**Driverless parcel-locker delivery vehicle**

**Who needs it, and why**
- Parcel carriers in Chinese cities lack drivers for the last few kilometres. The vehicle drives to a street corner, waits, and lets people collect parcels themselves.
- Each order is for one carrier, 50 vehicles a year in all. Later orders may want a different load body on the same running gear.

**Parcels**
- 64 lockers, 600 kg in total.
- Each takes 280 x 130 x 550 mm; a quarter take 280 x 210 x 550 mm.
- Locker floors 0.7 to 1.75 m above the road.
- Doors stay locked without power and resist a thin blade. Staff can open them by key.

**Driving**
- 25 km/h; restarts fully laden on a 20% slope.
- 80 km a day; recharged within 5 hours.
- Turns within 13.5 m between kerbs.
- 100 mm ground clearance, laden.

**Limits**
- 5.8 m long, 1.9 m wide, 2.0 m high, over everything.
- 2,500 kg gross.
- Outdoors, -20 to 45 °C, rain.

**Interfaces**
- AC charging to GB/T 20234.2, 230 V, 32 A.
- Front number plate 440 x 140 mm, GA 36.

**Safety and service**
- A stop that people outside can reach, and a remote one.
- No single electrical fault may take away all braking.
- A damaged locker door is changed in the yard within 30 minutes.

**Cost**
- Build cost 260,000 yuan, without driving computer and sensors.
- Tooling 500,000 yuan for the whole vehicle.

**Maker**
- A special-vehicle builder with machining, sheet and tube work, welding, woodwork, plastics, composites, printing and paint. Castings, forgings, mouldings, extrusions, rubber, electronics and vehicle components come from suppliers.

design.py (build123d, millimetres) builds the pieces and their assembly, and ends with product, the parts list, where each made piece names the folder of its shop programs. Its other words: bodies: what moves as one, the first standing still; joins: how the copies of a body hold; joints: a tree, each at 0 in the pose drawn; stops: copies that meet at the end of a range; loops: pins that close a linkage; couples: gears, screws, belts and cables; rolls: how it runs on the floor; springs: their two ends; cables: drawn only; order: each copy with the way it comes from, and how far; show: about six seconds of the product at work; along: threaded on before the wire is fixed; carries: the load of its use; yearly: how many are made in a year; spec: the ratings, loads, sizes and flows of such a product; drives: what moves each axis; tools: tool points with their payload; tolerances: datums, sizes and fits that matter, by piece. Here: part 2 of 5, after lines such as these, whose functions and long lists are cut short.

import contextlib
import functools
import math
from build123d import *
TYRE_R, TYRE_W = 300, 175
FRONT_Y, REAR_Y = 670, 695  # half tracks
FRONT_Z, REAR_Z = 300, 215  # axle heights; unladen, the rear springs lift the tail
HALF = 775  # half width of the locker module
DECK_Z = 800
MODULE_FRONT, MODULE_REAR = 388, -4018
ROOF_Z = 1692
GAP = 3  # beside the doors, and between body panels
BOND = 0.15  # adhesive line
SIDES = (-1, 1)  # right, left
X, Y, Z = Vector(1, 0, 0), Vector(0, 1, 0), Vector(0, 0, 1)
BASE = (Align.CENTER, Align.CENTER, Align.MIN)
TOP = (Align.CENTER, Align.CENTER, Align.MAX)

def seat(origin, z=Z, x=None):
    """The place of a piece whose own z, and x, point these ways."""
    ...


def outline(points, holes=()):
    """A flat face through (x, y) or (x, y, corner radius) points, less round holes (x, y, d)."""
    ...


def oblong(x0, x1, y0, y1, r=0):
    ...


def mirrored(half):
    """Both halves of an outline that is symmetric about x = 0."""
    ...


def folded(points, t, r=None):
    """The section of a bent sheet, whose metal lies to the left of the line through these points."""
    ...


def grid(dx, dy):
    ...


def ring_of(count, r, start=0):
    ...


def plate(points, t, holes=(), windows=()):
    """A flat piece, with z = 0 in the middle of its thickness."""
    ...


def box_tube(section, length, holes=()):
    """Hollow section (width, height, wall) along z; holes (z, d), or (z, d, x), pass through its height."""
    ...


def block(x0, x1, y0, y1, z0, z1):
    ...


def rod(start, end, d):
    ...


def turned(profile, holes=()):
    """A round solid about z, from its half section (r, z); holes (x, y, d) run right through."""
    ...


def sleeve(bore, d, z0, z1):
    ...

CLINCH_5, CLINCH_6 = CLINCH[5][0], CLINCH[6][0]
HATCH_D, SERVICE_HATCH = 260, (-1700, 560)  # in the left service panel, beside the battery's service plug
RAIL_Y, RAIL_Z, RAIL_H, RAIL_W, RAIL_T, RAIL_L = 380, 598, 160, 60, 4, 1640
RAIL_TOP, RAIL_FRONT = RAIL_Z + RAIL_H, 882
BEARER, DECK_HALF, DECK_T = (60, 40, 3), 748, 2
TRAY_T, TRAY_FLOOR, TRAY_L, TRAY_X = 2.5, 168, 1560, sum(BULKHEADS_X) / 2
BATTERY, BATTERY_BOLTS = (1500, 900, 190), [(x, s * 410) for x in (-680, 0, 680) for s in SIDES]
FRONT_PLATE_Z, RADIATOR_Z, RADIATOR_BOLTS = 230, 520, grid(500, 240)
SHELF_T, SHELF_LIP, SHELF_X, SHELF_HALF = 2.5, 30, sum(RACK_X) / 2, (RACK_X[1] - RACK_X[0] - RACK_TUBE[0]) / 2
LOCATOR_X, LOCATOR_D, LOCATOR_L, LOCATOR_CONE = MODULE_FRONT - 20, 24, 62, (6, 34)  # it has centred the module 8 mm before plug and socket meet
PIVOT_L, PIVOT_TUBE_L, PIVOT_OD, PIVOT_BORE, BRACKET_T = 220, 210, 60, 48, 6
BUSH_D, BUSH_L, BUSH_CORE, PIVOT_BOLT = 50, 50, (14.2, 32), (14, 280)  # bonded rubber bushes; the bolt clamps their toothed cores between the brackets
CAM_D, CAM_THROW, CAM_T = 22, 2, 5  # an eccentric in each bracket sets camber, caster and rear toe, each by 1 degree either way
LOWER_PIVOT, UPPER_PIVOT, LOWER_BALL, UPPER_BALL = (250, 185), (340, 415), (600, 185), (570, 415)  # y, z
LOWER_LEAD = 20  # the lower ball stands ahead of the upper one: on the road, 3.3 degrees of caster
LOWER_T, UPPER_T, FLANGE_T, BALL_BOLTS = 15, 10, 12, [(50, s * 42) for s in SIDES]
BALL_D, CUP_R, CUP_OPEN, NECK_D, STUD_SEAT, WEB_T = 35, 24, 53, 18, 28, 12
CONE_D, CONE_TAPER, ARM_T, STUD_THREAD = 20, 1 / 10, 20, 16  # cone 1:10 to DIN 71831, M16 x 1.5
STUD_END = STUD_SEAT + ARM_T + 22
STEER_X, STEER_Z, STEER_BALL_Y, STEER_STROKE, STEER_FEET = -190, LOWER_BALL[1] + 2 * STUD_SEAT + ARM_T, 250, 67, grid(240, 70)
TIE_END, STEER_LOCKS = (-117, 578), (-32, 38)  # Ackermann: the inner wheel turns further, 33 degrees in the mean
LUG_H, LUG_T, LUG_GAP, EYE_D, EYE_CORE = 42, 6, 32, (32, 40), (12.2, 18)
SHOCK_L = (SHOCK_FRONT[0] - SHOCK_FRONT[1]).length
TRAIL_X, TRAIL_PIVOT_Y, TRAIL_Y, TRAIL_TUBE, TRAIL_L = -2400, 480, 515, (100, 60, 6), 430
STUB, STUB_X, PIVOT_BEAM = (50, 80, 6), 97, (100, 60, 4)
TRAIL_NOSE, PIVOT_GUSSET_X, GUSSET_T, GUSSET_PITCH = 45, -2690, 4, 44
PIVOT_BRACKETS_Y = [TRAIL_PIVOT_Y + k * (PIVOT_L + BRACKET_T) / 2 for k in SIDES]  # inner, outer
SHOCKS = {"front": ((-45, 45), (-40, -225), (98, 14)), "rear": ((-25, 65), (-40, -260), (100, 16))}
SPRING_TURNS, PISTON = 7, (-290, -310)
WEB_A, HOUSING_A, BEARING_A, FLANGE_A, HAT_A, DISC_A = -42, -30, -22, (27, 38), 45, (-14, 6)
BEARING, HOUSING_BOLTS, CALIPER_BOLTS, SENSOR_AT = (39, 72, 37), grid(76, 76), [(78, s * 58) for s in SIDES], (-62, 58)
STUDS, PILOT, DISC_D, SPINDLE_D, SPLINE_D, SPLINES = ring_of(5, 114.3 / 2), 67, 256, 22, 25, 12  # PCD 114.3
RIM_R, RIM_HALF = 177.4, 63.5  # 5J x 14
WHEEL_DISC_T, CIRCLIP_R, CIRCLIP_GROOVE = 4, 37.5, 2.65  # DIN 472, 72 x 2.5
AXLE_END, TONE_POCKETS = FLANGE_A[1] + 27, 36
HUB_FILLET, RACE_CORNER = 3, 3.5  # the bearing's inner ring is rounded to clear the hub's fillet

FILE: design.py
def make_damper_gusset():
    lug = TRAIL_Y - LUG_GAP / 2 - LUG_T
    return plate([(RAIL_Y, RAIL_Z + 10), (RAIL_Y + 12, RAIL_Z + 10), (lug, RAIL_TOP - 22), (lug, RAIL_TOP), (RAIL_Y, RAIL_TOP)], GUSSET_T)


def make_damper_tie():
    """Keeps the rails from spreading under the rear dampers."""
    return box_tube(BEARER, 2 * PIVOT_BRACKETS_Y[0] - BRACKET_T)


def two_ended(half):
    return turned(half + [(r, -z) for r, z in half[::-1]])


def pivot_tube_end():
    end, floor = PIVOT_TUBE_L / 2, PIVOT_TUBE_L / 2 - BUSH_L - 1
    return [(PIVOT_OD / 2, end - 0.5), (PIVOT_OD / 2 - 0.5, end), (BUSH_D / 2 + 0.5, end), (BUSH_D / 2, end - 0.5), (BUSH_D / 2, floor), (PIVOT_BORE / 2, floor)]


def make_pivot_tube():
    return two_ended(pivot_tube_end())


def make_pivot_bush():
    """Its flange takes the arm's end thrust."""
    r, bore, flange = BUSH_D / 2, BUSH_CORE[1] / 2 + 0.05, (PIVOT_L - PIVOT_TUBE_L) / 2 - 0.2
    return turned([(PIVOT_OD / 2 - 3, flange), (PIVOT_OD / 2 - 1, 0), (r, 0), (r, 1 - BUSH_L), (r - 1, -BUSH_L), (bore, -BUSH_L), (bore, flange)])


def make_bush_core():
    """Two meet in the middle of a pivot tube."""
    return sleeve(*BUSH_CORE, -PIVOT_TUBE_L / 2, (PIVOT_L - PIVOT_TUBE_L) / 2)


def make_pivot_cam():
    """The origin is on the bolt; the spigot lies in the bracket's hole."""
    with BuildPart() as part:
        with BuildSketch(), Locations((CAM_THROW, 0)):
            RegularPolygon(18, 6, major_radius=False)
        extrude(amount=CAM_T)
        with Locations((CAM_THROW, 0)):
            Cylinder(CAM_D / 2, BRACKET_T - 0.5, align=TOP)
        Cylinder(BUSH_CORE[0] / 2, 4 * BRACKET_T, mode=Mode.SUBTRACT)
    return part.part


def wishbone(reach, t, fork, lead=0):
    """x: from the pivot toward the ball joint, which stands ahead of the pivot's middle by lead."""
    tip, root = reach - CUP_R - 4, PIVOT_OD / 2
    edge = lambda s: [(root, s * 65), (tip - 60, lead + s * 65, 60), (tip, lead + s * 59, 10)]
    gap = [(tip, 27, 4), (root + 45, 30, 28), (root + 45, -30, 28), (tip, -27, 4)] * fork
    return plate([*edge(1), *gap, *edge(-1)[::-1]], t, [(reach - x, lead + y, 12) for x, y in BALL_BOLTS], [oblong(65, 165, lead / 2 - 24, lead / 2 + 24, 23)] * (not fork))


def make_lower_wishbone():
    return wishbone(LOWER_BALL[0] - LOWER_PIVOT[0], LOWER_T, False, LOWER_LEAD)


def make_upper_wishbone():
    return wishbone(UPPER_BALL[0] - UPPER_PIVOT[0], UPPER_T, True)


def make_damper_lug():
    return plate(mirrored([(30, -LUG_H), (18, 20, 17)]), LUG_T, [(0, 0, 12.3)])


def make_trailing_arm():
    return box_tube(TRAIL_TUBE, TRAIL_L, [(TRAIL_L / 2 - TRAIL_NOSE, PIVOT_OD)])


def make_arm_cap():
    """Keeps the arm's end square under the stub; its corners drain the tube."""
    w, h, wall = TRAIL_TUBE
    return plate(oblong((wall - w) / 2, (w - wall) / 2, (wall - h) / 2, (h - wall) / 2, 20), wall)


def make_arm_stub():
    return box_tube(STUB, REAR_Y + WEB_A - TRAIL_Y - TRAIL_TUBE[1] / 2)


def make_hub_carrier():
    """x: toward the caliper."""
    top = FRONT_Z - LOWER_BALL[1] - STUD_SEAT + 8
    edge = [(96, 70, 18), (70, top, 20), (-80, top, 20), (-135, 52, 20)]
    holes = [(0, 0, 68.5), *[(*p, 13) for p in HOUSING_BOLTS + CALIPER_BOLTS], *[(SENSOR_AT[0], s * SENSOR_AT[1], 12) for s in SIDES]]
    return plate(edge + [(x, -y, r) for x, y, r in edge[::-1]], WEB_T, holes)


def with_cones(blank, cones):
    """cones: (x, y, the face that is toward the ball, 1 for the upper one)."""
    with BuildPart() as part:
        add(blank)
        for x, y, face in cones:
            with Locations(Pos(x, y) * Rot(90 - 90 * face, 0, 0)):
                Cone((CONE_D - ARM_T * CONE_TAPER) / 2, CONE_D / 2, ARM_T, mode=Mode.SUBTRACT)
    return part.part


def arm_cones(s):
    """The right arm is the same blank turned over."""
    return [(LOWER_LEAD, LOWER_BALL[0], -s), (*TIE_END, s)]


def steering_arm_blank():
    """Its inner edge is hollowed to pass the lower wishbone on full lock and full droop."""
    web, (x, y) = FRONT_Y + WEB_A, TIE_END
    return plate([(LOWER_LEAD + 40, web), (-86, web), (x - 32, y + 8, 22), (x - 6, y - 34, 20), (-70, LOWER_BALL[0], 30), (0, LOWER_BALL[0] - 26, 60), (LOWER_LEAD + 26, LOWER_BALL[0] - 26, 22)], ARM_T)


def make_left_steering_arm():
    return with_cones(steering_arm_blank(), arm_cones(1))


def make_right_steering_arm():
    return with_cones(steering_arm_blank(), arm_cones(-1))


def upper_lug_blank():
    return plate(mirrored([(24, UPPER_BALL[0] - 24, 20), (40, FRONT_Y + WEB_A)]), ARM_T)


def make_upper_lug():
    return with_cones(upper_lug_blank(), [(0, UPPER_BALL[0], 1)])


def polar(r, angle):
    """(r, z) of a point so many degrees off the axis."""
    return r * math.sin(math.radians(angle)), r * math.cos(math.radians(angle))


def ball_cup():
    """The socket of a ball joint, open toward z; its stud swings 22 degrees each way."""
    with BuildPart() as part:
        Sphere(CUP_R)
        add(turned([(0, -CUP_R), (CUP_R - 1, -CUP_R, 4), (CUP_R - 1, 0), (0, 0)]))
        add(turned([(0, 0), polar(2 * CUP_R, CUP_OPEN), (0, 2 * CUP_R)]), mode=Mode.SUBTRACT)
        Sphere(BALL_D / 2 + 0.04, mode=Mode.SUBTRACT)
    return part.part


def make_ball_joint():
    with BuildPart() as part:
        edge = [(16.5, 12), (34, 57, 12), (65, 57, 12), (65, 27, 5), (40, 20, 12)]
        extrude(Plane.XY.offset(-LOWER_T / 2) * outline(edge + [(x, -y, *r) for x, y, *r in edge[::-1]], [(*p, 13) for p in BALL_BOLTS]), amount=-FLANGE_T)
        add(ball_cup())
    return part.part


def make_ball_stud():
    """Its cone ends 1 mm short of the arm's far face, so that the nut draws it tight."""
    r, cone, end = CONE_D / 2, ARM_T - 1, STUD_THREAD / 2
    with BuildPart() as part:
        add(turned([(0, 0), (NECK_D / 2, 0), (NECK_D / 2, BALL_D / 2), (r, STUD_SEAT - 5), (r, STUD_SEAT), (r - cone * CONE_TAPER / 2, STUD_SEAT + cone), (end, STUD_SEAT + cone), (end, STUD_END), (0, STUD_END)]))
        Sphere(BALL_D / 2)
    return part.part


def make_joint_boot():
    r, top = CONE_D / 2, STUD_SEAT - 0.5
    return turned([(r, top), (17, top, 4), (23.5, 21, 5), polar(CUP_R + 2.5, CUP_OPEN + 4), polar(CUP_R + 0.1, CUP_OPEN + 4), (21, 20, 3), (16, top - 3, 2), (r, top - 3)])


def damper_eye(z):
    return Pos(0, 0, z) * Rot(0, 90, 0) * sleeve(*EYE_D, 2 - LUG_GAP / 2, LUG_GAP / 2 - 2)


def make_damper_rod():
    """z = 0 in the upper eye, which lies along x."""
    seat_, neck, (top, foot) = SHOCKS["front"][1][0], -EYE_D[0] / 2 - 1, PISTON
    with BuildPart() as part:
        add(turned([(0, neck), (12, neck), (12, seat_ + 6), (50, seat_ + 6), (50, seat_), (33.5, seat_), (33.5, seat_ - 8), (8, seat_ - 8), (8, top), (18, top), (18, foot), (0, foot)]))
        add(damper_eye(0))
    return part.part


def make_damper_body(end):
    stroke, (_, seat_), _ = SHOCKS[end]
    (rebound, bump), neck = (z - way for z, way in zip(PISTON, stroke)), EYE_D[0] / 2 + 1 - SHOCK_L
    with BuildPart() as part:
        add(turned([(0, neck), (12, neck), (12, 34 - SHOCK_L), (22, 40 - SHOCK_L), (22, seat_ - 14), (50, seat_ - 6), (50, seat_), (33.5, seat_), (33.5, seat_ + 8), (22, seat_ + 8), (22, -150), (8.04, -150), (8.04, rebound), (18.04, rebound), (18.04, bump), (0, bump)]))
        add(damper_eye(-SHOCK_L))
    return part.part


def make_road_spring(end):
    _, (top, foot), (d, wire) = SHOCKS[end]
    coil = Edge.make_helix((top - foot - wire) / SPRING_TURNS, top - foot - wire, (d - wire) / 2, (0, 0, foot + wire / 2))
    with BuildPart() as part:
        with BuildSketch(Plane(coil @ 0, z_dir=coil % 0)):
            Circle(wire / 2)
        sweep(path=coil, is_frenet=True)
    return part.part


def make_damper_sleeve():
    return sleeve(*EYE_CORE, -LUG_GAP / 2, LUG_GAP / 2)


def make_damper_bush():
    return sleeve(EYE_CORE[1] + 0.1, EYE_D[0], 0.3 - LUG_GAP / 2, LUG_GAP / 2 - 0.3)


# ---------------------------------------------------------------- wheels
def housing_section():
    r, foot, top = BEARING[1] / 2 - 0.01, HOUSING_A + WEB_T, BEARING_A + BEARING[2]
    return [(31, HOUSING_A - 6), (33.5, HOUSING_A - 6), (34, HOUSING_A - 5.5), (34, HOUSING_A), (66, HOUSING_A), (66, foot), (44, foot), (44, 21), (43, 22), (r + 0.5, 22), (r, 21.5), (r, top + CIRCLIP_GROOVE), (CIRCLIP_R, top + CIRCLIP_GROOVE), (CIRCLIP_R, top), (r, top), (r, BEARING_A), (31, BEARING_A)]


def make_hub_housing():
    return turned(housing_section(), [(*p, 12) for p in HOUSING_BOLTS])


def make_outer_race():
    return turned([(30, BEARING_A), (BEARING[1] / 2, BEARING_A), (BEARING[1] / 2, BEARING_A + BEARING[2]), (30, BEARING_A + BEARING[2]), (30, 8), (28, 8), (28, -15), (30, -15)])


def make_inner_race():
    return turned([(BEARING[0] / 2, BEARING_A), (26, BEARING_A), (26, -20), (29.95, -20), (29.95, -15.05), (27.95, -15.05), (27.95, 8.05), (29.95, 8.05), (29.95, 13), (26, 13), (26, BEARING_A + BEARING[2]), (BEARING[0] / 2, BEARING_A + BEARING[2], RACE_CORNER)])


def make_circlip():
    top = BEARING_A + BEARING[2]
    with BuildPart() as part:
        add(turned(oblong(32, CIRCLIP_R, top, top + 2.5), [(33.8, s * 8.5, 2.5) for s in SIDES]))
        Box(100, 10, 100, align=(Align.MIN, Align.CENTER, Align.CENTER), mode=Mode.SUBTRACT)
    return part.part


def serration(play=0):
    return [p for pair in zip(ring_of(SPLINES, SPLINE_D / 2 - play), ring_of(SPLINES, SPINDLE_D / 2 + 0.2 - play, 180 / SPLINES)) for p in pair]


def hub_section():
    r, top, bore = BEARING[0] / 2 + 0.01, BEARING_A + BEARING[2], SPINDLE_D / 2
    return [(bore, BEARING_A + 1), (r - 1, BEARING_A + 1), (r, BEARING_A + 2), (r, top, HUB_FILLET), (25.5, top), (25.5, FLANGE_A[0] - 3), (28.5, FLANGE_A[0]), (70, FLANGE_A[0]), (70, FLANGE_A[1]), (PILOT / 2, FLANGE_A[1]), (PILOT / 2, 53), (PILOT / 2 - 1, 54), (27, 54), (27, FLANGE_A[1]), (bore, FLANGE_A[1])]


def make_hub():
    with BuildPart() as part:
        add(turned(hub_section(), [(*p, 13) for p in STUDS]))
        extrude(outline(serration()), amount=60, both=True, mode=Mode.SUBTRACT)
    return part.part


def make_wheel_stud():
    return turned([(0, -4), (9, -4), (9, 0), (6.5, 0), (6.5, 10), (6, 11), (6, 40), (0, 40)])


def spindle():
    """The splined stub that clamps a hub in its bearing, with an M20 x 1.5 end."""
    with BuildPart() as part:
        extrude(Plane.XY.offset(BEARING_A) * outline(serration(0.05)), amount=FLANGE_A[1] - BEARING_A - 4)
        add(turned([(0, BEARING_A - 22), (25, BEARING_A - 22), (25, BEARING_A), (10, BEARING_A), (10, AXLE_END), (0, AXLE_END)]))
    return part.part


def make_spindle():
    return spindle()


def make_brake_disc():
    """The speed sensor counts the ring of pockets in its inner face."""
    inner, outer = DISC_A
    with BuildPart() as part:
        add(turned([(PILOT / 2 + 0.1, FLANGE_A[1]), (71, FLANGE_A[1]), (71, inner), (DISC_D / 2, inner), (DISC_D / 2, outer), (77, outer), (77, HAT_A), (PILOT / 2 + 0.1, HAT_A)], [(*p, 13.5) for p in STUDS]))
        with Locations((0, 0, (inner + outer) / 2)):
            with PolarLocations(99, 12):
                Box(64, 22, 7, mode=Mode.SUBTRACT)
        with Locations((0, 0, inner)), PolarLocations(math.hypot(*SENSOR_AT), TONE_POCKETS):
            Cylinder(4, 6, mode=Mode.SUBTRACT)
    return part.part


def caliper(parking):
    with BuildPart() as part:
        revolve(Rot(0, 0, -28) * Plane.XZ.location * outline([(100, -29), (146, -29, 4), (146, 26, 8), (92, 26, 6), (92, DISC_A[1] + 0.3), (131, DISC_A[1] + 0.3), (131, DISC_A[0] - 0.3), (100, DISC_A[0] - 0.3)]), Axis.Z, 56)
        ears = [(66, 70, 12), (100, 70, 20), (122, 30), (122, -30), (100, -70, 20), (66, -70, 12), (66, -46, 8), (100, -38), (100, 38), (66, 46, 8)]
        extrude(Plane.XY.offset(HOUSING_A) * outline(ears, [(*p, 12) for p in CALIPER_BOLTS]), amount=WEB_T + 2)
        add(rod((122, 0, -29), (122, 0, -78), 48))
        if parking:
            add(plate(oblong(98, 146, -48, 48, 23), 44).moved(Pos(0, 0, -100)))
    return part.part


def make_front_caliper():
    return caliper(False)


def make_rear_caliper():
    return caliper(True)


def make_speed_sensor():
    with BuildPart() as part:
        with BuildSketch():
            RegularPolygon(7.5, 6, major_radius=False)
        extrude(amount=8)
        Cylinder(6, DISC_A[0] - WEB_A - 1, align=TOP)
    return part.part


def make_rim():
    r, w, t = RIM_R, RIM_HALF, 3
    line = [(r + 17.5, -w - 11), (r + 17.5, -w), (r, -w), (r, -w + 24), (r - 8, -w + 32), (r - 8, 0), (r - 18, 12), (r - 18, 34), (r, 44), (r, w), (r + 17.5, w), (r + 17.5, w + 11)]
    with BuildPart() as part:
        revolve(Plane.XZ * folded(line, t, 1), Axis.Z)
        revolve(Plane.XZ * folded([(PILOT / 2 + 0.1, HAT_A), (84, HAT_A), (100, HAT_A + 12), (135, HAT_A + 6), (r - 19, 22)], WHEEL_DISC_T, 6), Axis.Z)
        for (x, y), d in [*[(p, 13) for p in STUDS], *[(p, 26) for p in ring_of(10, 118)]]:
            with Locations((x, y)):
                Cylinder(d / 2, 200, mode=Mode.SUBTRACT)
    return part.part


def make_tyre():
    half = TYRE_W / 2
    grooves = [p for z in (48, 17) for p in ((TYRE_R, z + 4), (TYRE_R - 7, z + 3), (TYRE_R - 7, z - 3), (TYRE_R, z - 4))]
    side = [(TYRE_R - 14, 0), (TYRE_R - 14, half - 16, 22), (238, half - 7, 60), (RIM_R + 22, RIM_HALF - 10), (RIM_R, RIM_HALF - 14), (RIM_R, RIM_HALF - 4), (RIM_R + 4, RIM_HALF), (RIM_R + 18, RIM_HALF), (RIM_R + 20, RIM_HALF + 10), (238, half + 2.5, 70), (TYRE_R, half - 8, 26), *grooves]
    return turned(side[1:] + [(r, -z, *c) for r, z, *c in side[:0:-1]])


# ---------------------------------------------------------------- steering gear
PINION_AT, WORM_AT, PINION_R, WORM_RATIO = (-20, 90), (33, 70), 8, 20  # x, y; x, z
STEER_HOUSING = STEER_BALL_Y - CUP_R - STEER_STROKE - 3  # its ends stop the rack
TIE_L = math.hypot(TIE_END[0] - STEER_X, TIE_END[1] - STEER_BALL_Y)


def make_rack_housing():
    (px, py), (wx, wz), face = PINION_AT, WORM_AT, -PIVOT_L / 2 - BRACKET_T - STEER_X
    with BuildPart() as part:
        for solid in (rod((0, -STEER_HOUSING, 0), (0, STEER_HOUSING, 0), 48), rod((px, py, -30), (px, py, wz), 36), rod((px, py, wz - 20), (px, py, wz + 20), 104), rod((wx, 20, wz), (wx, py + 45, wz), 30), rod((wx, -95, wz), (wx, 28, wz), 78)):
            add(solid)
        for s in SIDES:
            extrude(Plane.XZ.offset(-s * STEER_FEET[3][0]) * outline([(0, -20), (face - 24, -47), (face, -47), (face, 47), (face - 24, 47), (0, 20)]), amount=13, both=True)
        hollows = [rod((px, py, -22), (px, py, wz + 12), 2 * PINION_R + 0.1), rod((px, py, -12), (px, py, 12), 22), rod((px, py, wz - 11), (px, py, wz + 11), 92), rod((wx, 0, wz), (wx, py + 36, wz), 15.1), rod((wx, -88, wz), (wx, 0, wz), 70), rod((wx, 0, wz), (wx, 18, wz), 60)]
        for solid in [rack_section(0.1), *hollows, *[rod((face, y, z), (face - 22, y, z), 10) for y, z in STEER_FEET]]:
            add(solid, mode=Mode.SUBTRACT)
    return part.part


def rack_section(play=0):
    """The round bar, flat on the side of its teeth."""
    half = STEER_BALL_Y - CUP_R + 2
    return rod((0, -half, 0), (0, half, 0), 26 + play) - block(-20, PINION_AT[0] + PINION_R + 0.2 - play / 2, -half, half, -20, 20)


def make_rack_bar():
    with BuildPart() as part:
        add(rack_section())
        for s in SIDES:
            add(ball_cup().moved(seat((0, s * STEER_BALL_Y, 0), Y * s)))
    return part.part


def make_steering_pinion():
    wz = WORM_AT[1]
    return turned([(0, -21.9), (PINION_R, -21.9), (PINION_R, wz - 10), (45, wz - 10), (45, wz + 10), (PINION_R, wz + 10), (PINION_R, wz + 11.9), (0, wz + 11.9)])


def make_steering_stator():
    return sleeve(41, 70, -88, 0)


def make_steering_rotor():
    return turned([(0, -87.9), (7.5, -87.9), (7.5, -82), (20, -82), (20, -6), (7.5, -6), (7.5, PINION_AT[1] + 35.9), (0, PINION_AT[1] + 35.9)])


def make_tie_rod():
    """z: from the inner ball to the outer one, whose stud points along x."""
    with BuildPart() as part:
        Sphere(BALL_D / 2)
        add(turned([(0, 0), (7.5, 0), (7.5, TIE_L - 95), (12, TIE_L - 95), (12, TIE_L - 85), (9, TIE_L - 85), (9, TIE_L - CUP_R + 4), (0, TIE_L - CUP_R + 4)]))
        add(ball_cup().moved(seat((0, 0, TIE_L), X)))
    return part.part


# ---------------------------------------------------------------- drive unit
LAY_AT, MOTOR_AT, STAGE = (-115, 45), (-215, 120), math.sqrt(10)  # x, z from the differential; each of two stages
MOTOR_Y, STATOR_D, ROTOR_D = (90, 240), 200, 124
OUTPUT_Y, INNER_JOINT_Y, OUTER_JOINT_A = 100, 160, -82
OUTPUT_BOLTS, CRUSH_D = ring_of(6, 54), 18
DRIVE_MOUNTS, MOUNT_H, MOUNT_CORE, MOUNT_WASHER = [(110, 0), (-330, -200), (-330, 200)], 44, (12.4, 24), (64, 5)
MOUNT_ROOM = 100  # under each eye, for its washer and nut; it ends above the motor's bore
MOUNT_Z = RAIL_Z - BEARER[1] - REAR_Z
SHAFT_L = REAR_Y + OUTER_JOINT_A - INNER_JOINT_Y


def along_y(at, y0, y1, d):
    return rod((at[0], y0, at[1]), (at[0], y1, at[1]), d)


def make_drive_beam():
    return box_tube(BEARER, 2 * RAIL_Y, [(y, CRUSH_D) for _, y in DRIVE_MOUNTS])


def make_crush_tube():
    """Keeps a mount's bolt from squeezing the beam."""
    return sleeve(CRUSH_D - 5, CRUSH_D, 0, BEARER[1])


def make_drive_case():
    (mx, mz), top = MOTOR_AT, MOUNT_Z - 4
    with BuildPart() as part:
        for at, y0, y1, d in [((0, 0), -56, 56, 206), ((0, 0), -88, 88, 84), (LAY_AT, -56, 56, 210), (MOTOR_AT, -56, 280, 222), *[(MOTOR_AT, y, y + 6, 234) for y in range(70, 280, 34)]]:
            add(along_y(at, y0, y1, d))
        extrude(Plane.XY.offset(mz + 100) * outline(oblong(mx - 75, mx + 135, -56, 280, 16)), amount=84)  # inverter
        extrude(Plane.XZ * outline([(0, 90), (70, 60), (110, top - 60), (86, top), (50, top - 40)]), amount=12, both=True)
        extrude(Plane.YZ.offset(-302) * outline(mirrored([(40, mz + 20), (190, top - 50), (190, top - 4), (150, top - 4), (0, top - 70)])), amount=12, both=True)
        for x, y in DRIVE_MOUNTS:
            add(rod((x, y, top - MOUNT_H + 8), (x, y, top), 70))
            add(rod((x, y, top - MOUNT_H), (x, y, top + 4), 50), mode=Mode.SUBTRACT)
            add(rod((x, y, top - MOUNT_H - MOUNT_ROOM), (x, y, top - MOUNT_H + 8), MOUNT_WASHER[0] + 4), mode=Mode.SUBTRACT)
        for at, y0, y1, d in [((0, 0), -49, 49, 192), ((0, 0), -88, 88, 40.1), (LAY_AT, -49, 49, 196), (LAY_AT, -53, 53, 30.1), (MOTOR_AT, -49, 49, 70), (MOTOR_AT, -53, 272, 30.1), (MOTOR_AT, 62, 262, STATOR_D)]:
            add(along_y(at, y0, y1, d), mode=Mode.SUBTRACT)
    return part.part


def make_traction_stator():
    y0, y1 = MOTOR_Y
    return turned([(ROTOR_D / 2 + 0.8, y0), (68, y0), (68, y0 - 20, 8), (92, y0 - 20, 8), (92, y0), (STATOR_D / 2, y0), (STATOR_D / 2, y1), (92, y1), (92, y1 + 20, 8), (68, y1 + 20, 8), (68, y1), (ROTOR_D / 2 + 0.8, y1)])


def pitch_radii(a, b):
    """Pinion and wheel of a stage, less a little play."""
    span = math.dist(a, b) - 0.4
    return span / (1 + STAGE), span * STAGE / (1 + STAGE)


def make_traction_rotor():
    pinion, (y0, y1) = pitch_radii(MOTOR_AT, LAY_AT)[0], MOTOR_Y
    return turned([(0, -52.9), (15, -52.9), (15, -45), (pinion, -45), (pinion, -20), (15, -20), (15, y0), (ROTOR_D / 2, y0), (ROTOR_D / 2, y1), (15, y1), (15, 271.9), (0, 271.9)])


def make_layshaft():
    wheel, pinion = pitch_radii(MOTOR_AT, LAY_AT)[1], pitch_radii(LAY_AT, (0, 0))[0]
    return turned([(0, -52.9), (15, -52.9), (15, -45), (wheel, -45), (wheel, -20), (15, -20), (15, 12), (pinion, 12), (pinion, 45), (15, 45), (15, 52.9), (0, 52.9)])


def make_differential():
    wheel = pitch_radii(LAY_AT, (0, 0))[1]
    return turned([(20.05, -48.9), (26, -48.9), (26, -17), (60, -17, 10), (60, 12), (wheel, 12), (wheel, 45), (26, 45), (26, 48.9), (20.05, 48.9)])


def make_drive_output():
    return turned([(0, 0.5), (20, 0.5), (20, 88.1), (64, 88.1), (64, OUTPUT_Y), (0, OUTPUT_Y)], [(*p, 10) for p in OUTPUT_BOLTS])


def make_drive_mount():
    """Rubber, with a flange on each side of the case's eye."""
    bore = MOUNT_CORE[1] / 2
    return turned([(bore, 0), (30, 0), (30, -4), (25, -4), (25, 4 - MOUNT_H), (30, 4 - MOUNT_H), (30, -MOUNT_H), (bore, -MOUNT_H)])


def make_mount_core():
    return sleeve(*MOUNT_CORE, -MOUNT_H, 0)


def make_mount_washer():
    """Wider than the eye's bore: it carries the drive unit, and catches it if the rubber tears."""
    return sleeve(13, MOUNT_WASHER[0], 0, MOUNT_WASHER[1])


def joint_bell():
    """The outer race of a half-shaft joint: open toward z, its trunnions along x."""
    with BuildPart() as part:
        Sphere(40)
        add(turned([(0, -40), (25, -40), (32, -20), (0, -20)]))
        Sphere(32, mode=Mode.SUBTRACT)
        add(block(-50, 50, -50, 50, 16, 50), mode=Mode.SUBTRACT)
        add(rod((-37, 0, 0), (37, 0, 0), 14.08), mode=Mode.SUBTRACT)
    return part.part


def make_inner_joint():
    foot = OUTPUT_Y - INNER_JOINT_Y
    with BuildPart() as part:
        add(turned([(0, foot), (64, foot), (64, foot + 8), (25, foot + 8), (25, -38), (0, -38)], [(*p, 11) for p in OUTPUT_BOLTS]))
        add(joint_bell())
    return part.part


def make_outer_joint():
    with BuildPart() as part:
        add(spindle())
        add(joint_bell().moved(Pos(0, 0, OUTER_JOINT_A) * Rot(180, 0, 0)))
    return part.part


def make_joint_cage():
    with BuildPart() as part:
        add(sleeve(42, 58, -9, 9))
        for s in SIDES:
            add(rod((s * 25, 0, 0), (s * 36.9, 0, 0), 14))
        add(rod((0, -27, 0), (0, 27, 0), 12.08), mode=Mode.SUBTRACT)
    return part.part


def shaft_end(profile):
    """One half of a plunging shaft, with its trunnions and boot."""
    with BuildPart() as part:
        add(turned(profile))
        add(rod((0, -26.9, 0), (0, 26.9, 0), 12))
        add(turned([(41, 0), (44, 0), (44, 26), (38, 34), (41, 40), (32, 46), (35, 52), (26, 58), (28, 64), (19, 70), (19, 78), (11, 78), (11, 70), (28, 42), (41, 24)]))
    return part.part


def make_shaft_sleeve():
    return shaft_end([(0, -12), (12, -12), (12, 90), (18, 100), (18, 230), (12.04, 230), (12.04, 110), (0, 110)])


def make_shaft_bar():
    return shaft_end([(0, -12), (12, -12), (12, SHAFT_L - 130), (0, SHAFT_L - 130)])


# ---------------------------------------------------------------- the locker module
TUBE, REAR_POST = (40, 40, 2), (80, 40, 2)
SIDE = TUBE[0]
MODULE_L, MODULE_X = MODULE_FRONT - MODULE_REAR, (MODULE_FRONT + MODULE_REAR) / 2
SILL_TOP, HEAD_Z = DECK_Z + SIDE, ROOF_Z - SIDE  # the opening in each side
FIELD_X, FIELD_L = (MODULE_FRONT - SIDE + MODULE_REAR + REAR_POST[0]) / 2, MODULE_L - SIDE - REAR_POST[0]
KEEL_Y, BAY_X, SKIN_T = 100, 300, 1.5
FLAT_T, RAIL_FLAT, DIVIDER, STILE, PANEL_W = 3, 14, 55, 90, 700  # the black surround
DOOR_W, DOOR_HEIGHTS, ROW_GAP, DOOR_DEPTH, STRIP_W, DOOR_SWING = 368, (258, 169, 169, 169), 4, 20.5, 76, 101
DOOR_X = STRIP_W / 2 + GAP  # from the middle of a bank to its doors' free edges
BANK_HALF = DOOR_X + DOOR_W
BANKS_X = [FIELD_X + s * (PANEL_W / 2 + GAP + BANK_HALF + k * (2 * BANK_HALF + 2 * GAP + DIVIDER)) for s, k in ((1, 1), (1, 0), (-1, 0), (-1, 1))]
DIVIDERS_X = [sum(pair) / 2 for pair in (BANKS_X[:2], BANKS_X[2:])]
ROWS_Z = [SILL_TOP + RAIL_FLAT + GAP + sum(DOOR_HEIGHTS[:k]) + k * ROW_GAP for k in range(5)]
LATCHES_Z = [z + h / 2 for z, h in zip(ROWS_Z, DOOR_HEIGHTS)]
KEY_Z, KEY_D, POD_LEAD_Z = 1547, 16, 1632
SCREEN, SCREEN_Z, SCANNER_AT, SCANNER_D = (392, 698), 1246, (-251, 1248), 22
# Inside a bank: y runs inward from the doors' faces
SHEET, THIN, DOOR_T, DOOR_BEND, HEEL_LEAN = 1, 0.8, 1.2, 1.8, 10
FACE_T = 2  # the face plate carries the latches, and gives their screws the thread
EJECTOR, EJECTOR_X, EJECTOR_ROOT, EJECTOR_ANGLE, EJECTOR_FREE = (20, 0.8), 100, 40, 16, 10  # 10 N; it throws the door 15 mm ajar
PIN_X, PIN_Y, PIN_D, WASHER_T = BANK_HALF - 7.5, 8.5, 5, 1
# Wide open, a door stops on the surround 10.5 mm from its rod; 110 N at its free edge loads its hinge holes to 0.6 of yield
HINGE_T, HINGE_HALF, HINGE_TONGUE = 2, 7.5, (-5, 7)  # the lugs; x from the rod
FACE_Y, GASKET_T, DEPTH, WRAP_HALF = 26, 8, 650, 415  # a shut door squeezes the foam by 31%
BANK_TOP, SURROUND_PLAY, POST_BACK = HEAD_Z - 3.5, 1, 5  # room for the welded frame's scatter; the surround covers it
# The latch's steel nose sheathes the bolt across the door gap; the bevel lies behind the door's face, where no blade reaches it
BOLT, BOLT_Y, BOLT_TIP, BOLT_BEVEL, THROW = (8, 10), 8, 55, 6, 8
SHEATH_X, SHEATH_Y, SHEATH_HALF = 47.5, BOLT_Y - 3, 8
STRIKER_X, STRIKER_T, STRIKER_FOOT, STRIKER_H = 50, 1.5, 22, 30
ROD_HOLE, ROD_TOP, LIFT_D = 9, HEAD_Z - 0.8, 20  # a hinge rod draws upward through the head rail
RODS_X = [x + s * PIN_X for x in BANKS_X for s in SIDES]
LATCH_SCREWS, LATCH_PILOT = [(24, s * 38) for s in SIDES], 2.4
FOOT_SCREWS = [(s * 250, HALF - KEEL_Y) for s in SIDES]
WIRE_Z, WIRE_SLOT, KEY_SHANK = ROWS_Z[4] + 4.5, (32, 6), 10
BOARD, BOARD_Z, BOARD_HOLES, STANDOFF_H = (170, 80, 1.6), 1500, grid(160, 70), 8
VESA, CARRIER_Y = grid(100, 100), 62  # VESA 100
SEAL_T, SEAL_GAP = 3, 2  # the foam round a screen, free and fitted
# Hatches in the roof lie over the lock boards and the terminals
END_HATCHES, MIDDLE_HATCHES = [(190, 0), (-560, 0)], [(s * 150, s * -540) for s in SIDES]


def make_module_rail():
    return box_tube(TUBE, MODULE_L)


def make_head_rail():
    """x points outward. Holes for the hinge rods and the lifting sleeves."""
    return box_tube(TUBE, MODULE_L, [(x - MODULE_X, ROD_HOLE, SIDE / 2 - PIN_Y) for x in RODS_X] + [(x - MODULE_X, LIFT_D) for x in DIVIDERS_X])


def make_lifting_sleeve():
    """Takes an M12 eye bolt, good for 340 kg; four lift the empty module."""
    return sleeve(12, LIFT_D, 0, SIDE + BOND + SKIN_T)


def make_lifting_plug():
    with BuildPart() as part:
        add(turned([(0, -10), (6, -10), (6, 0), (14, 0), (13, 1.5), (0, 1.5)]))
        with BuildSketch(Plane.XY.offset(1.5)):
            RegularPolygon(3, 6, major_radius=False)
        extrude(amount=-6, mode=Mode.SUBTRACT)
    return part.part


def make_rod_plug():
    """Keeps a hinge rod down, and the rain out of the head rail."""
    return turned([(0, -42), (3.5, -42), (ROD_HOLE / 2, -40), (ROD_HOLE / 2, 0), (6.5, 0), (6, 1), (0, 1)])


def make_front_tie():
    return box_tube(TUBE, 2 * (HALF - SIDE), [(0, LOCATOR_D + 1)])


def make_tie():
    return box_tube(TUBE, 2 * (HALF - SIDE))


def make_keel():
    """Two of these carry the backs of the banks."""
    with BuildPart() as part:
        add(box_tube(TUBE, MODULE_L - 2 * SIDE))
        with Locations(*[Plane.XZ.offset(-SIDE / 2) * Pos(0, x + dx - MODULE_X) for x in BANKS_X for dx, _ in FOOT_SCREWS]):
            Cylinder(1.9, 10, mode=Mode.SUBTRACT)
    return part.part


def make_short_tie():
    return box_tube(TUBE, HALF - SIDE - KEEL_Y - SIDE / 2)


def make_post():
    return box_tube(TUBE, HEAD_Z - SILL_TOP)


def make_front_post():
    return box_tube(TUBE, HEAD_Z - SILL_TOP, [(POD_LEAD_Z - (HEAD_Z + SILL_TOP) / 2, 10)])


def make_cable_bush():
    return turned([(3.5, -SIDE), (5, -SIDE), (5, 0), (7, 0), (7, 1.5), (3.5, 1.5)])


def make_rear_post():
    return box_tube(REAR_POST, HEAD_Z - SILL_TOP)


def make_plug_plate():
    return plate(oblong(-38, 38, -KEEL_Y + SIDE / 2, KEEL_Y - SIDE / 2), DECK_T, [(0, 0, 46), *[(0, s * 34, 3.8) for s in SIDES]])


def roof_x(k):
    return MODULE_X + (1 - k) * MODULE_L / 3


def roof_hatches(k):
    return MIDDLE_HATCHES if k == 1 else [((1 - k) * x, y) for x, y in END_HATCHES]


def roof_sheet(k):
    half = MODULE_L / 6 - 0.3
    holes = [(x, HALF - PIN_Y, ROD_HOLE + 0.4) for x in RODS_X] + [(x, HALF - SIDE / 2, LIFT_D + 2) for x in DIVIDERS_X]
    holes = [(x - roof_x(k), s * y, d) for x, y, d in holes for s in SIDES if abs(x - roof_x(k)) < half]
    return plate(oblong(-half, half, -HALF, HALF, 2), SKIN_T, holes + [(*p, HATCH_D + 1) for p in roof_hatches(k)])


def make_roof_sheet():
    return roof_sheet(0)


def make_middle_roof_sheet():
    return roof_sheet(1)


def make_rear_roof_sheet():
    return roof_sheet(2)


def make_roof_hatch():
    r = HATCH_D / 2
    with BuildPart() as part:
        add(turned([(0, 0), (r - 8, 0), (r - 8, -20), (r, -20), (r, 0), (r + 18, 0), (r + 16, 3), (r - 3, 4), (r - 3, 2), (r - 5, 2), (r - 5, 4), (0, 4)]))
        with Locations(*[(s * 45, 0, 4) for s in SIDES]):
            Cylinder(4, 5, mode=Mode.SUBTRACT)
    return part.part


def make_end_wall():
    return plate(oblong(-HALF, HALF, DECK_Z + 1, ROOF_Z, 2), SKIN_T)


def flat_bar(w, length):
    with BuildPart() as part:
        Box(w, FLAT_T, length)
    return part.part


def make_surround_rail():
    return flat_bar(RAIL_FLAT, FIELD_L - 4 * SURROUND_PLAY)


SURROUND_H = HEAD_Z - SILL_TOP - 2 * RAIL_FLAT - 2 * SURROUND_PLAY


def make_divider():
    return flat_bar(DIVIDER, SURROUND_H)


def make_stile():
    return flat_bar(STILE, SURROUND_H)


def make_centre_panel():
    w, h = SCREEN[0] / 2 + 0.5, SCREEN[1] / 2 + 0.5
    return plate(oblong(-PANEL_W / 2, PANEL_W / 2, -SURROUND_H / 2, SURROUND_H / 2), FLAT_T, [(SCANNER_AT[0], SCANNER_AT[1] - SCREEN_Z, SCANNER_D)], [oblong(-w, w, -h, h, 6)])


def make_screen_carrier():
    half = BAY_X - SIDE / 2
    with BuildPart() as part:
        extrude(Plane.XZ * folded([(-half, -54), (-half, 0), (half, 0), (half, -54)][::-1], SHELF_T), amount=190, both=True)
        for x, y, d in [*[(*p, 4.5) for p in VESA], *case_holes("screen carrier"), (0, 0, 50)]:
            with Locations((x, y)):
                Cylinder(d / 2, 10, mode=Mode.SUBTRACT)
    return part.part


def make_screen():
    """z = 0 on its back, where the carrier lies."""
    w, h, depth = SCREEN[0] / 2, SCREEN[1] / 2, CARRIER_Y - SHELF_T
    with BuildPart() as part:
        extrude(outline(oblong(-80, 80, -80, 80, 10)), amount=-8)
        extrude(Plane.XY.offset(-8) * outline(oblong(-w - 14, w + 14, -h - 14, h + 14, 8)), amount=FLAT_T + SEAL_GAP + 8 - depth)
        extrude(Plane.XY.offset(-8) * outline(oblong(-w, w, -h, h, 5.5)), amount=8 - depth)
        with Locations(*VESA):
            Cylinder(2, 10, align=TOP, mode=Mode.SUBTRACT)
    return part.part


def make_screen_seal():
    w, h = SCREEN[0] / 2, SCREEN[1] / 2
    return plate(oblong(-w - 13, w + 13, -h - 13, h + 13, 8), SEAL_T, windows=[oblong(-w - 3, w + 3, -h - 3, h + 3, 6)])


def door(height):
    """A pan; x runs from its free edge, z = 0 at half its height. The flange at the hinge leans in, so that it dips little into the foam on opening.
    Rain that gets in at the upper corners runs out at the lower ones, 9 mm under the lip of the foam."""
    half, bend, lean = height / 2, DOOR_T + DOOR_BEND, math.radians(HEEL_LEAN)
    heel = DOOR_W - bend + bend * math.tan(math.pi / 4 + lean / 2)
    with BuildPart() as part:
        extrude(folded([(0, DOOR_DEPTH), (0, 0), (heel, 0), (heel - DOOR_DEPTH * math.tan(lean), DOOR_DEPTH)], DOOR_T, DOOR_BEND), amount=half - bend, both=True)
        extrude(Plane.YZ.offset(bend) * folded([(DOOR_DEPTH, half), (0, half), (0, -half), (DOOR_DEPTH, -half)], DOOR_T, DOOR_BEND), amount=DOOR_W - 2 * bend, dir=X)
        with Locations((PIN_X - DOOR_X, PIN_Y)):
            Cylinder(PIN_D / 2 + 0.15, height, mode=Mode.SUBTRACT)
        add(block(-1, 2, SHEATH_Y - 0.5, DOOR_DEPTH, -SHEATH_HALF - 0.7, SHEATH_HALF + 0.7), mode=Mode.SUBTRACT)
    return part.part


def make_door():
    return door(DOOR_HEIGHTS[1])


def make_tall_door():
    return door(DOOR_HEIGHTS[0])


def make_striker():
    """Spot-welded inside a door, in the door's frame; the bolt shoots through its window."""
    x = STRIKER_X - DOOR_X
    with BuildPart() as part:
        extrude(folded([(x, DOOR_DEPTH), (x, DOOR_T), (x + STRIKER_FOOT, DOOR_T)], STRIKER_T), amount=STRIKER_H / 2, both=True)
        add(block(x - 1, x + 2 * STRIKER_T, BOLT_Y - 0.5, BOLT_Y + BOLT[0], -BOLT[1] / 2 - 1.5, BOLT[1] / 2 + 1.5), mode=Mode.SUBTRACT)
    return part.part


def make_ejector_spring():
    """Bonded inside a door, in the door's frame; its tip bears on a tongue of the face plate."""
    (width, t), angle = EJECTOR, math.radians(EJECTOR_ANGLE)
    rise = FACE_Y - DOOR_T - t * math.cos(angle)
    with BuildPart() as part:
        extrude(folded([(EJECTOR_X - rise / math.tan(angle), DOOR_T + rise), (EJECTOR_X, DOOR_T), (EJECTOR_X + EJECTOR_ROOT, DOOR_T)], t, 4 * t), amount=width / 2, both=True)
    return part.part


def make_hinge_rod():
    with BuildPart() as part:
        Cylinder(PIN_D / 2, ROD_TOP - SILL_TOP, align=BASE)
    return part.part


def make_hinge_lug():
    """Welded into the corner between face plate and wrap; the origin is on the rod."""
    (x0, x1), front, back, side = HINGE_TONGUE, FLAT_T + 0.3 - PIN_Y, FACE_Y - PIN_Y, WRAP_HALF - PIN_X
    return plate([(-HINGE_HALF, front, 3), (side, front), (side, back), (x1, back), (x1, back + FACE_T), (x0, back + FACE_T), (x0, back), (-HINGE_HALF, back)], HINGE_T, [(0, 0, PIN_D + 0.2)])

def wire_slot(grow=0, z=0):
    w, h = (size / 2 + grow for size in WIRE_SLOT)
    return oblong(-w, w, z - h, z + h, h - 0.5)


def make_wire_grommet():
    with BuildPart() as part:
        extrude(outline(wire_slot(2)), amount=1.5)
        extrude(outline(wire_slot()), amount=-3)
        extrude(outline(wire_slot(-1.5)), amount=3, both=True, mode=Mode.SUBTRACT)
    return part.part


def make_door_washer():
    return sleeve(5.3, 10, 0, WASHER_T)


def compartments(s, inset):
    return [oblong(s * (DOOR_X + inset), s * (BANK_HALF - inset - 4), z + inset, z + h - inset, 6) for z, h in zip(ROWS_Z, DOOR_HEIGHTS)]


def shelf_z(row):
    return ROWS_Z[row] - WASHER_T


def make_face_plate():
    slots = [oblong(s * (PIN_X + HINGE_TONGUE[0] - 0.2), s * (PIN_X + HINGE_TONGUE[1] + 0.2), shelf_z(k) - HINGE_T - 0.1, shelf_z(k) + 0.1) for k in range(5) for s in SIDES]
    holes = [(s * x, z + dz, LATCH_PILOT) for s in SIDES for z in LATCHES_Z for x, dz in LATCH_SCREWS] + [(0, KEY_Z, CLINCH_6)]
    tongue = lambda s, z: [(s * (DOOR_X + x), z + dz, 3) for x, dz in ((10, 12), (22, 12), (22, -12), (10, -12))]
    mouths = [mouth + tongue(s, z) for s in SIDES for mouth, z in zip(compartments(s, 10), LATCHES_Z)]
    return plate(oblong(-WRAP_HALF, WRAP_HALF, SILL_TOP, BANK_TOP), FACE_T, holes, [*mouths, *slots, wire_slot(z=WIRE_Z)])


def gasket_edge():
    """Notched round the hinge lugs."""
    notch = PIN_X - HINGE_HALF
    edge = [(DOOR_X - 2, ROWS_Z[0] - 6), (notch, ROWS_Z[0] - 6)]
    for low, high in ((a - 0.4, b - ROW_GAP + 0.6) for a, b in zip(ROWS_Z, ROWS_Z[1:])):
        edge += [(notch, low), (BANK_HALF + 4, low), (BANK_HALF + 4, high), (notch, high)]
    return [*edge, (notch, ROWS_Z[4] + 3), (DOOR_X - 2, ROWS_Z[4] + 3)]


def make_gasket():
    """Soft closed-cell EPDM, ASTM D1056 2A0: a firmer foam binds the latch's bolt on its striker."""
    return plate(gasket_edge(), GASKET_T, windows=compartments(1, 9))


def make_shelf():
    """z = 0 on its top; its slot takes the partition."""
    front, back, middle = FACE_Y + FACE_T, DEPTH - SHEET, (FACE_Y + DEPTH) / 2
    with BuildPart() as part:
        extrude(Plane.XZ.offset(-front) * folded([(WRAP_HALF, -14), (WRAP_HALF, 0), (-WRAP_HALF, 0), (-WRAP_HALF, -14)], THIN), amount=back - front, dir=Y)
        add(block(-0.55, 0.55, middle, back, -2, 1), mode=Mode.SUBTRACT)
        with Locations(*[(s * WRAP_HALF, back) for s in SIDES]):  # clear of the wrap's bends
            Box(6, 4, 40, mode=Mode.SUBTRACT)
    return part.part


def make_partition():
    front, back, middle = FACE_Y + FACE_T, DEPTH - SHEET, (FACE_Y + DEPTH) / 2
    slots = [p for k in range(4, -1, -1) for p in ((front, shelf_z(k) + 0.15), (middle, shelf_z(k) + 0.15), (middle, shelf_z(k) - THIN - 0.15), (front, shelf_z(k) - THIN - 0.15))]
    nut = [(front, KEY_Z + 8), (front + 10, KEY_Z + 8, 3), (front + 10, KEY_Z - 8, 3), (front, KEY_Z - 8)]
    return plate([(front, SILL_TOP + 6), (back, SILL_TOP + 6), (back, WIRE_Z - WIRE_SLOT[1] / 2), (front, WIRE_Z - WIRE_SLOT[1] / 2), *slots[:4], *nut, *slots[4:]], THIN)


def make_wrap():
    """The sides and back of a bank, with flanges for the surround and a foot for the keel."""
    half, lip, front = WRAP_HALF + SHEET, BANK_HALF + GAP + DIVIDER / 2 - 1.5, FLAT_T + BOND + SHEET
    with BuildPart() as part:
        extrude(Plane.XY.offset(SILL_TOP) * folded([(lip, front), (half, front), (half, DEPTH), (-half, DEPTH), (-half, front), (-lip, front)], SHEET), amount=BANK_TOP - SILL_TOP)
        add(block(-302, 302, DEPTH - 2, DEPTH + 1, SILL_TOP, SILL_TOP + 4), mode=Mode.SUBTRACT)
        extrude(Plane.YZ * folded([(DEPTH - SHEET, SILL_TOP + 5), (DEPTH - SHEET, SILL_TOP), (DEPTH + 40, SILL_TOP)], SHEET), amount=300, both=True)
        with Locations(*[(x, y, SILL_TOP) for x, y in FOOT_SCREWS]):
            Cylinder(2.75, 4, mode=Mode.SUBTRACT)
        with BuildSketch(Plane.XZ.offset(-DEPTH)):
            with Locations(*[(x, BOARD_Z + z) for x, z in BOARD_HOLES]):
                Circle(2.1)
            add(outline(wire_slot(z=WIRE_Z)))
        extrude(amount=SHEET, mode=Mode.SUBTRACT)
    return part.part


def make_lock_strip():
    """A channel over the latches, notched for their noses. Two tongues stand behind the lower surround rail and the key
    screw holds its top: with the key it tilts out, and each latch can be pushed back by hand."""
    half = STRIP_W / 2
    with BuildPart() as part:
        extrude(Plane.XY.offset(ROWS_Z[0]) * folded([(-half, FACE_Y), (-half, 0), (half, 0), (half, FACE_Y)], SHEET), amount=ROWS_Z[4] - ROWS_Z[0] - ROW_GAP)
        for s in SIDES:
            add(block(s * (half - SHEET), s * half, FLAT_T + 0.5, FACE_Y / 2, SILL_TOP + 4, ROWS_Z[0]))
        for z in LATCHES_Z:
            add(block(-half, half, SHEATH_Y - 0.5, FACE_Y, z - SHEATH_HALF - 0.7, z + SHEATH_HALF + 0.7), mode=Mode.SUBTRACT)
        add(rod((0, 0, KEY_Z), (0, SHEET, KEY_Z), KEY_D + 0.6), mode=Mode.SUBTRACT)
    return part.part


def make_key_lock():
    with BuildPart() as part:
        add(turned([(0, 2), (8.5, 2), (10, 0), (KEY_D / 2, 0), (KEY_D / 2, -12), (KEY_SHANK / 2, -12), (KEY_SHANK / 2, -FACE_Y), (3, -FACE_Y), (3, -FACE_Y - 7), (0, -FACE_Y - 7)]))
        Box(2, 9, 12, mode=Mode.SUBTRACT)
    return part.part


def make_latch():
    face, (deep, high) = STRIP_W / 2 - SHEET - 0.5, BOLT
    with BuildPart() as part:
        add(block(12, face, SHEATH_Y, FACE_Y, -32, 32))
        add(block(face, SHEATH_X, SHEATH_Y, DOOR_DEPTH, -SHEATH_HALF, SHEATH_HALF))
        extrude(Plane.XZ.offset(-FACE_Y) * outline(oblong(17, 31, -44, 44), [(*p, 3.2) for p in LATCH_SCREWS]), amount=1.5)
        add(block(13.5, SHEATH_X, BOLT_Y - 0.05, BOLT_Y + deep + 0.05, -high / 2 - 0.05, high / 2 + 0.05), mode=Mode.SUBTRACT)
        add(block(13.5, 19.5 + THROW, BOLT_Y - 0.05, BOLT_Y + deep + 0.05, -high / 2 - 2.1, high / 2 + 2.1), mode=Mode.SUBTRACT)
    return part.part


def make_latch_bolt():
    """Its tip is bevelled, so that a door slams shut."""
    deep, high = BOLT
    with BuildPart() as part:
        extrude(outline([(13.5 + THROW, BOLT_Y), (BOLT_TIP - BOLT_BEVEL, BOLT_Y), (BOLT_TIP, BOLT_Y + deep - 1), (BOLT_TIP, BOLT_Y + deep), (13.5 + THROW, BOLT_Y + deep)]), amount=high / 2, both=True)
        add(block(13.5 + THROW, 19.5 + THROW, BOLT_Y, BOLT_Y + deep, -high / 2 - 2, high / 2 + 2))
    return part.part


def make_lock_board():
    with BuildPart() as part:
        extrude(outline(oblong(-BOARD[0] / 2, BOARD[0] / 2, -BOARD[1] / 2, BOARD[1] / 2), [(*p, 3.2) for p in BOARD_HOLES]), amount=BOARD[2])
    return part.part


def make_standoff():
    return sleeve(3, 4.2, 0, STANDOFF_H)


# ---------------------------------------------------------------- bought electrics
# name: (what carries it, where on that, size, cooling fins, sockets and hose tails)
CASES = {
    "Charger": ("power tray", (280, -140), (300, 240, 100), 9, 6),
    "Power distributor": ("power tray", (-220, -100), (320, 260, 120), 0, 9),
    "Converter": ("power tray", (280, 140), (220, 160, 70), 7, 4),
    "Brake booster": ("front tray", (-195, 0), (130, 230, 150), 0, 9),
    "Parking brake unit": ("front tray", (190, -20), (120, 140, 50), 0, 6),
    "Backup battery": ("front tray", (150, 200), (180, 130, 170), 0, 3),
    "Coolant pump": ("front tray", (200, -200), (100, 110, 90), 0, 3),
    "Horn": ("front tray", (-140, -220), (80, 80, 50), 0, 1),
    "Coolant tank": ("tank shelf", (-70, -615), (120, 130, 120), 0, 2),
    "Brake fluid tank": ("tank shelf", (110, -635), (60, 80, 100), 0, 1),
    "Driving computer": ("lower shelf", (0, -190), (260, 240, 90), 12, 3),
    "Fuse box": ("lower shelf", (-40, -490), (160, 180, 100), 0, 26),
    "Vehicle controller": ("middle shelf", (-20, -490), (200, 180, 80), 6, 17),
    "Safety relay": ("middle shelf", (-60, -70), (120, 100, 80), 0, 7),
    "Ethernet switch": ("middle shelf", (-40, -220), (160, 160, 60), 5, 12),
    "Router": ("upper shelf", (-40, -250), (160, 90, 45), 5, 3),
    "Roadside radio": ("upper shelf", (-40, -130), (160, 90, 45), 5, 3),
    "Navigation unit": ("upper shelf", (-40, -490), (160, 110, 55), 0, 4),
    "Terminal computer": ("screen carrier", (190, 0), (130, 180, 45), 8, 6),
}
EAR_T, FOOT_H, PLUG_D, PLUG_L, PLUG_PITCH, FILLER = 4, 9, 16, 18, 20, (44, 16)
WALLS = ("screen carrier",)  # what hangs here has ears, screwed to clinch nuts; the rest has tapped feet, screwed from below
SERVICE_PLUG = (SERVICE_HATCH[0] - TRAY_X, BATTERY[1] / 2 - 75)
# Each strap has its own stud under a bearer: (unit, which bearer, y, the strap's diameter); the converter has a 12 V return and a case bond
EARTHS = [("Backup battery", 0, 200, 12), ("Fuse box", 0, 470, 10), ("Parking brake unit", 0, -100, 6), ("Brake booster", 1, 80, 8), ("Steering gear", 1, -160, 8), ("Charge inlet", 2, -200, 8), ("Charger", 3, -140, 8), ("Converter", 3, 140, 12), ("Converter", 3, 200, 8), ("Power distributor", 4, -100, 8), ("Battery", 4, 110, 8), ("Drive case", 6, 120, 8)]


def case_screws(name):
    length, width, _ = CASES[name][2]
    return grid(length + 14, width - 16)


def case_holes(carrier):
    return [(x + dx, y + dy, CLINCH_5 if carrier in WALLS else 6) for name, (on, (x, y), *_) in CASES.items() if on == carrier for dx, dy in case_screws(name)]


def case_plugs(name):
    """Rows of keyed sockets on the face toward -x, one for each lead: their y and z."""
    _, _, (_, width, height), _, sockets = CASES[name]
    rows = math.ceil(sockets / (width // PLUG_PITCH - 1))
    columns = math.ceil(sockets / rows)
    return [((k % columns - (columns - 1) / 2) * PLUG_PITCH, height / 2 + (k // columns - (rows - 1) / 2) * PLUG_PITCH) for k in range(sockets)]


def make_case(name):
    on, _, (length, width, height), fins, _ = CASES[name]
    hole, foot = (5.5, EAR_T) if on in WALLS else (5, FOOT_H)
    with BuildPart() as part:
        extrude(outline(oblong(-length / 2 - 14, length / 2 + 14, -width / 2, width / 2, 5), [(*p, hole) for p in case_screws(name)]), amount=foot)
        extrude(outline(oblong(-length / 2, length / 2, -width / 2, width / 2, 8)), amount=height)
        if fins:
            with Locations((0, 0, height)), GridLocations(0, (width - 20) / fins, 1, fins):
                Box(length, 0.6 * (width - 20) / fins, 16, mode=Mode.SUBTRACT)
        for y, z in case_plugs(name):
            add(rod((-length / 2, y, z), (-length / 2 - PLUG_L, y, z), PLUG_D))
        if name.endswith("tank"):
            add(rod((0, 0, height), (0, 0, height + FILLER[1]), FILLER[0]))
    return part.part


def make_battery():
    length, width, height = BATTERY
    with BuildPart() as part:
        extrude(outline(oblong(-length / 2, length / 2, -width / 2, width / 2, 40)), amount=height - 12)
        extrude(outline(oblong(25 - length / 2, length / 2 - 25, 25 - width / 2, width / 2 - 25, 30)), amount=height)
        extrude(outline(oblong(40 - length / 2, 130 - length / 2, -220, 120, 10)), amount=height + 30)  # sockets
        with Locations((*SERVICE_PLUG, height)):
            Box(110, 60, 55, align=BASE)
        with Locations(*BATTERY_BOLTS):
            Cylinder(5, 24, align=BASE, mode=Mode.SUBTRACT)
    return part.part


def make_radiator():
    """z = 0 on its front face; the fan's shroud and motor lie behind."""
    with BuildPart() as part:
        extrude(outline(oblong(-262, 262, -135, 135, 6), [(*p, 6.6) for p in RADIATOR_BOLTS]), amount=EAR_T)
        extrude(outline(oblong(-232, 232, -160, 160, 10)), amount=42)
        with GridLocations(0, 20, 1, 14):
            Box(400, 11, 100, mode=Mode.SUBTRACT)
        add(sleeve(286, 296, 42, 90))
        with Locations((0, 0, 88)), PolarLocations(0, 3):
            Box(290, 12, 4)
        add(rod((0, 0, 80), (0, 0, 116), 90))
        add(rod((0, 0, 80), (0, 0, 100), 8.1), mode=Mode.SUBTRACT)
    return part.part


def make_fan():
    with BuildPart() as part:
        add(turned([(0, 48), (48, 48), (48, 79.9), (4, 79.9), (4, 99.9), (0, 99.9)]))
        with PolarLocations(0, 7):
            with Locations(Pos(90, 0, 64) * Rot(30, 0, 0)):
                Box(94, 44, 2)
    return part.part


def make_module_socket():
    with BuildPart() as part:
        extrude(outline(oblong(-27, 27, -42, 42, 12), [(0, s * 34, 5.3) for s in SIDES]), amount=3)
        add(turned([(0, -30), (22.5, -30), (22.5, 3), (25, 3), (25, 22), (23, 22), (19, 15), (19, 4), (0, 4)]))
    return part.part


def make_module_plug():
    with BuildPart() as part:
        extrude(outline(oblong(-27, 27, -42, 42, 12), [(0, s * 34, 5.3) for s in SIDES]), amount=3)
        add(turned([(0, -28.5), (17.5, -28.5), (18.8, -26), (18.8, -10.5), (22.5, -10.5), (22.5, 25), (0, 25)]))
    return part.part
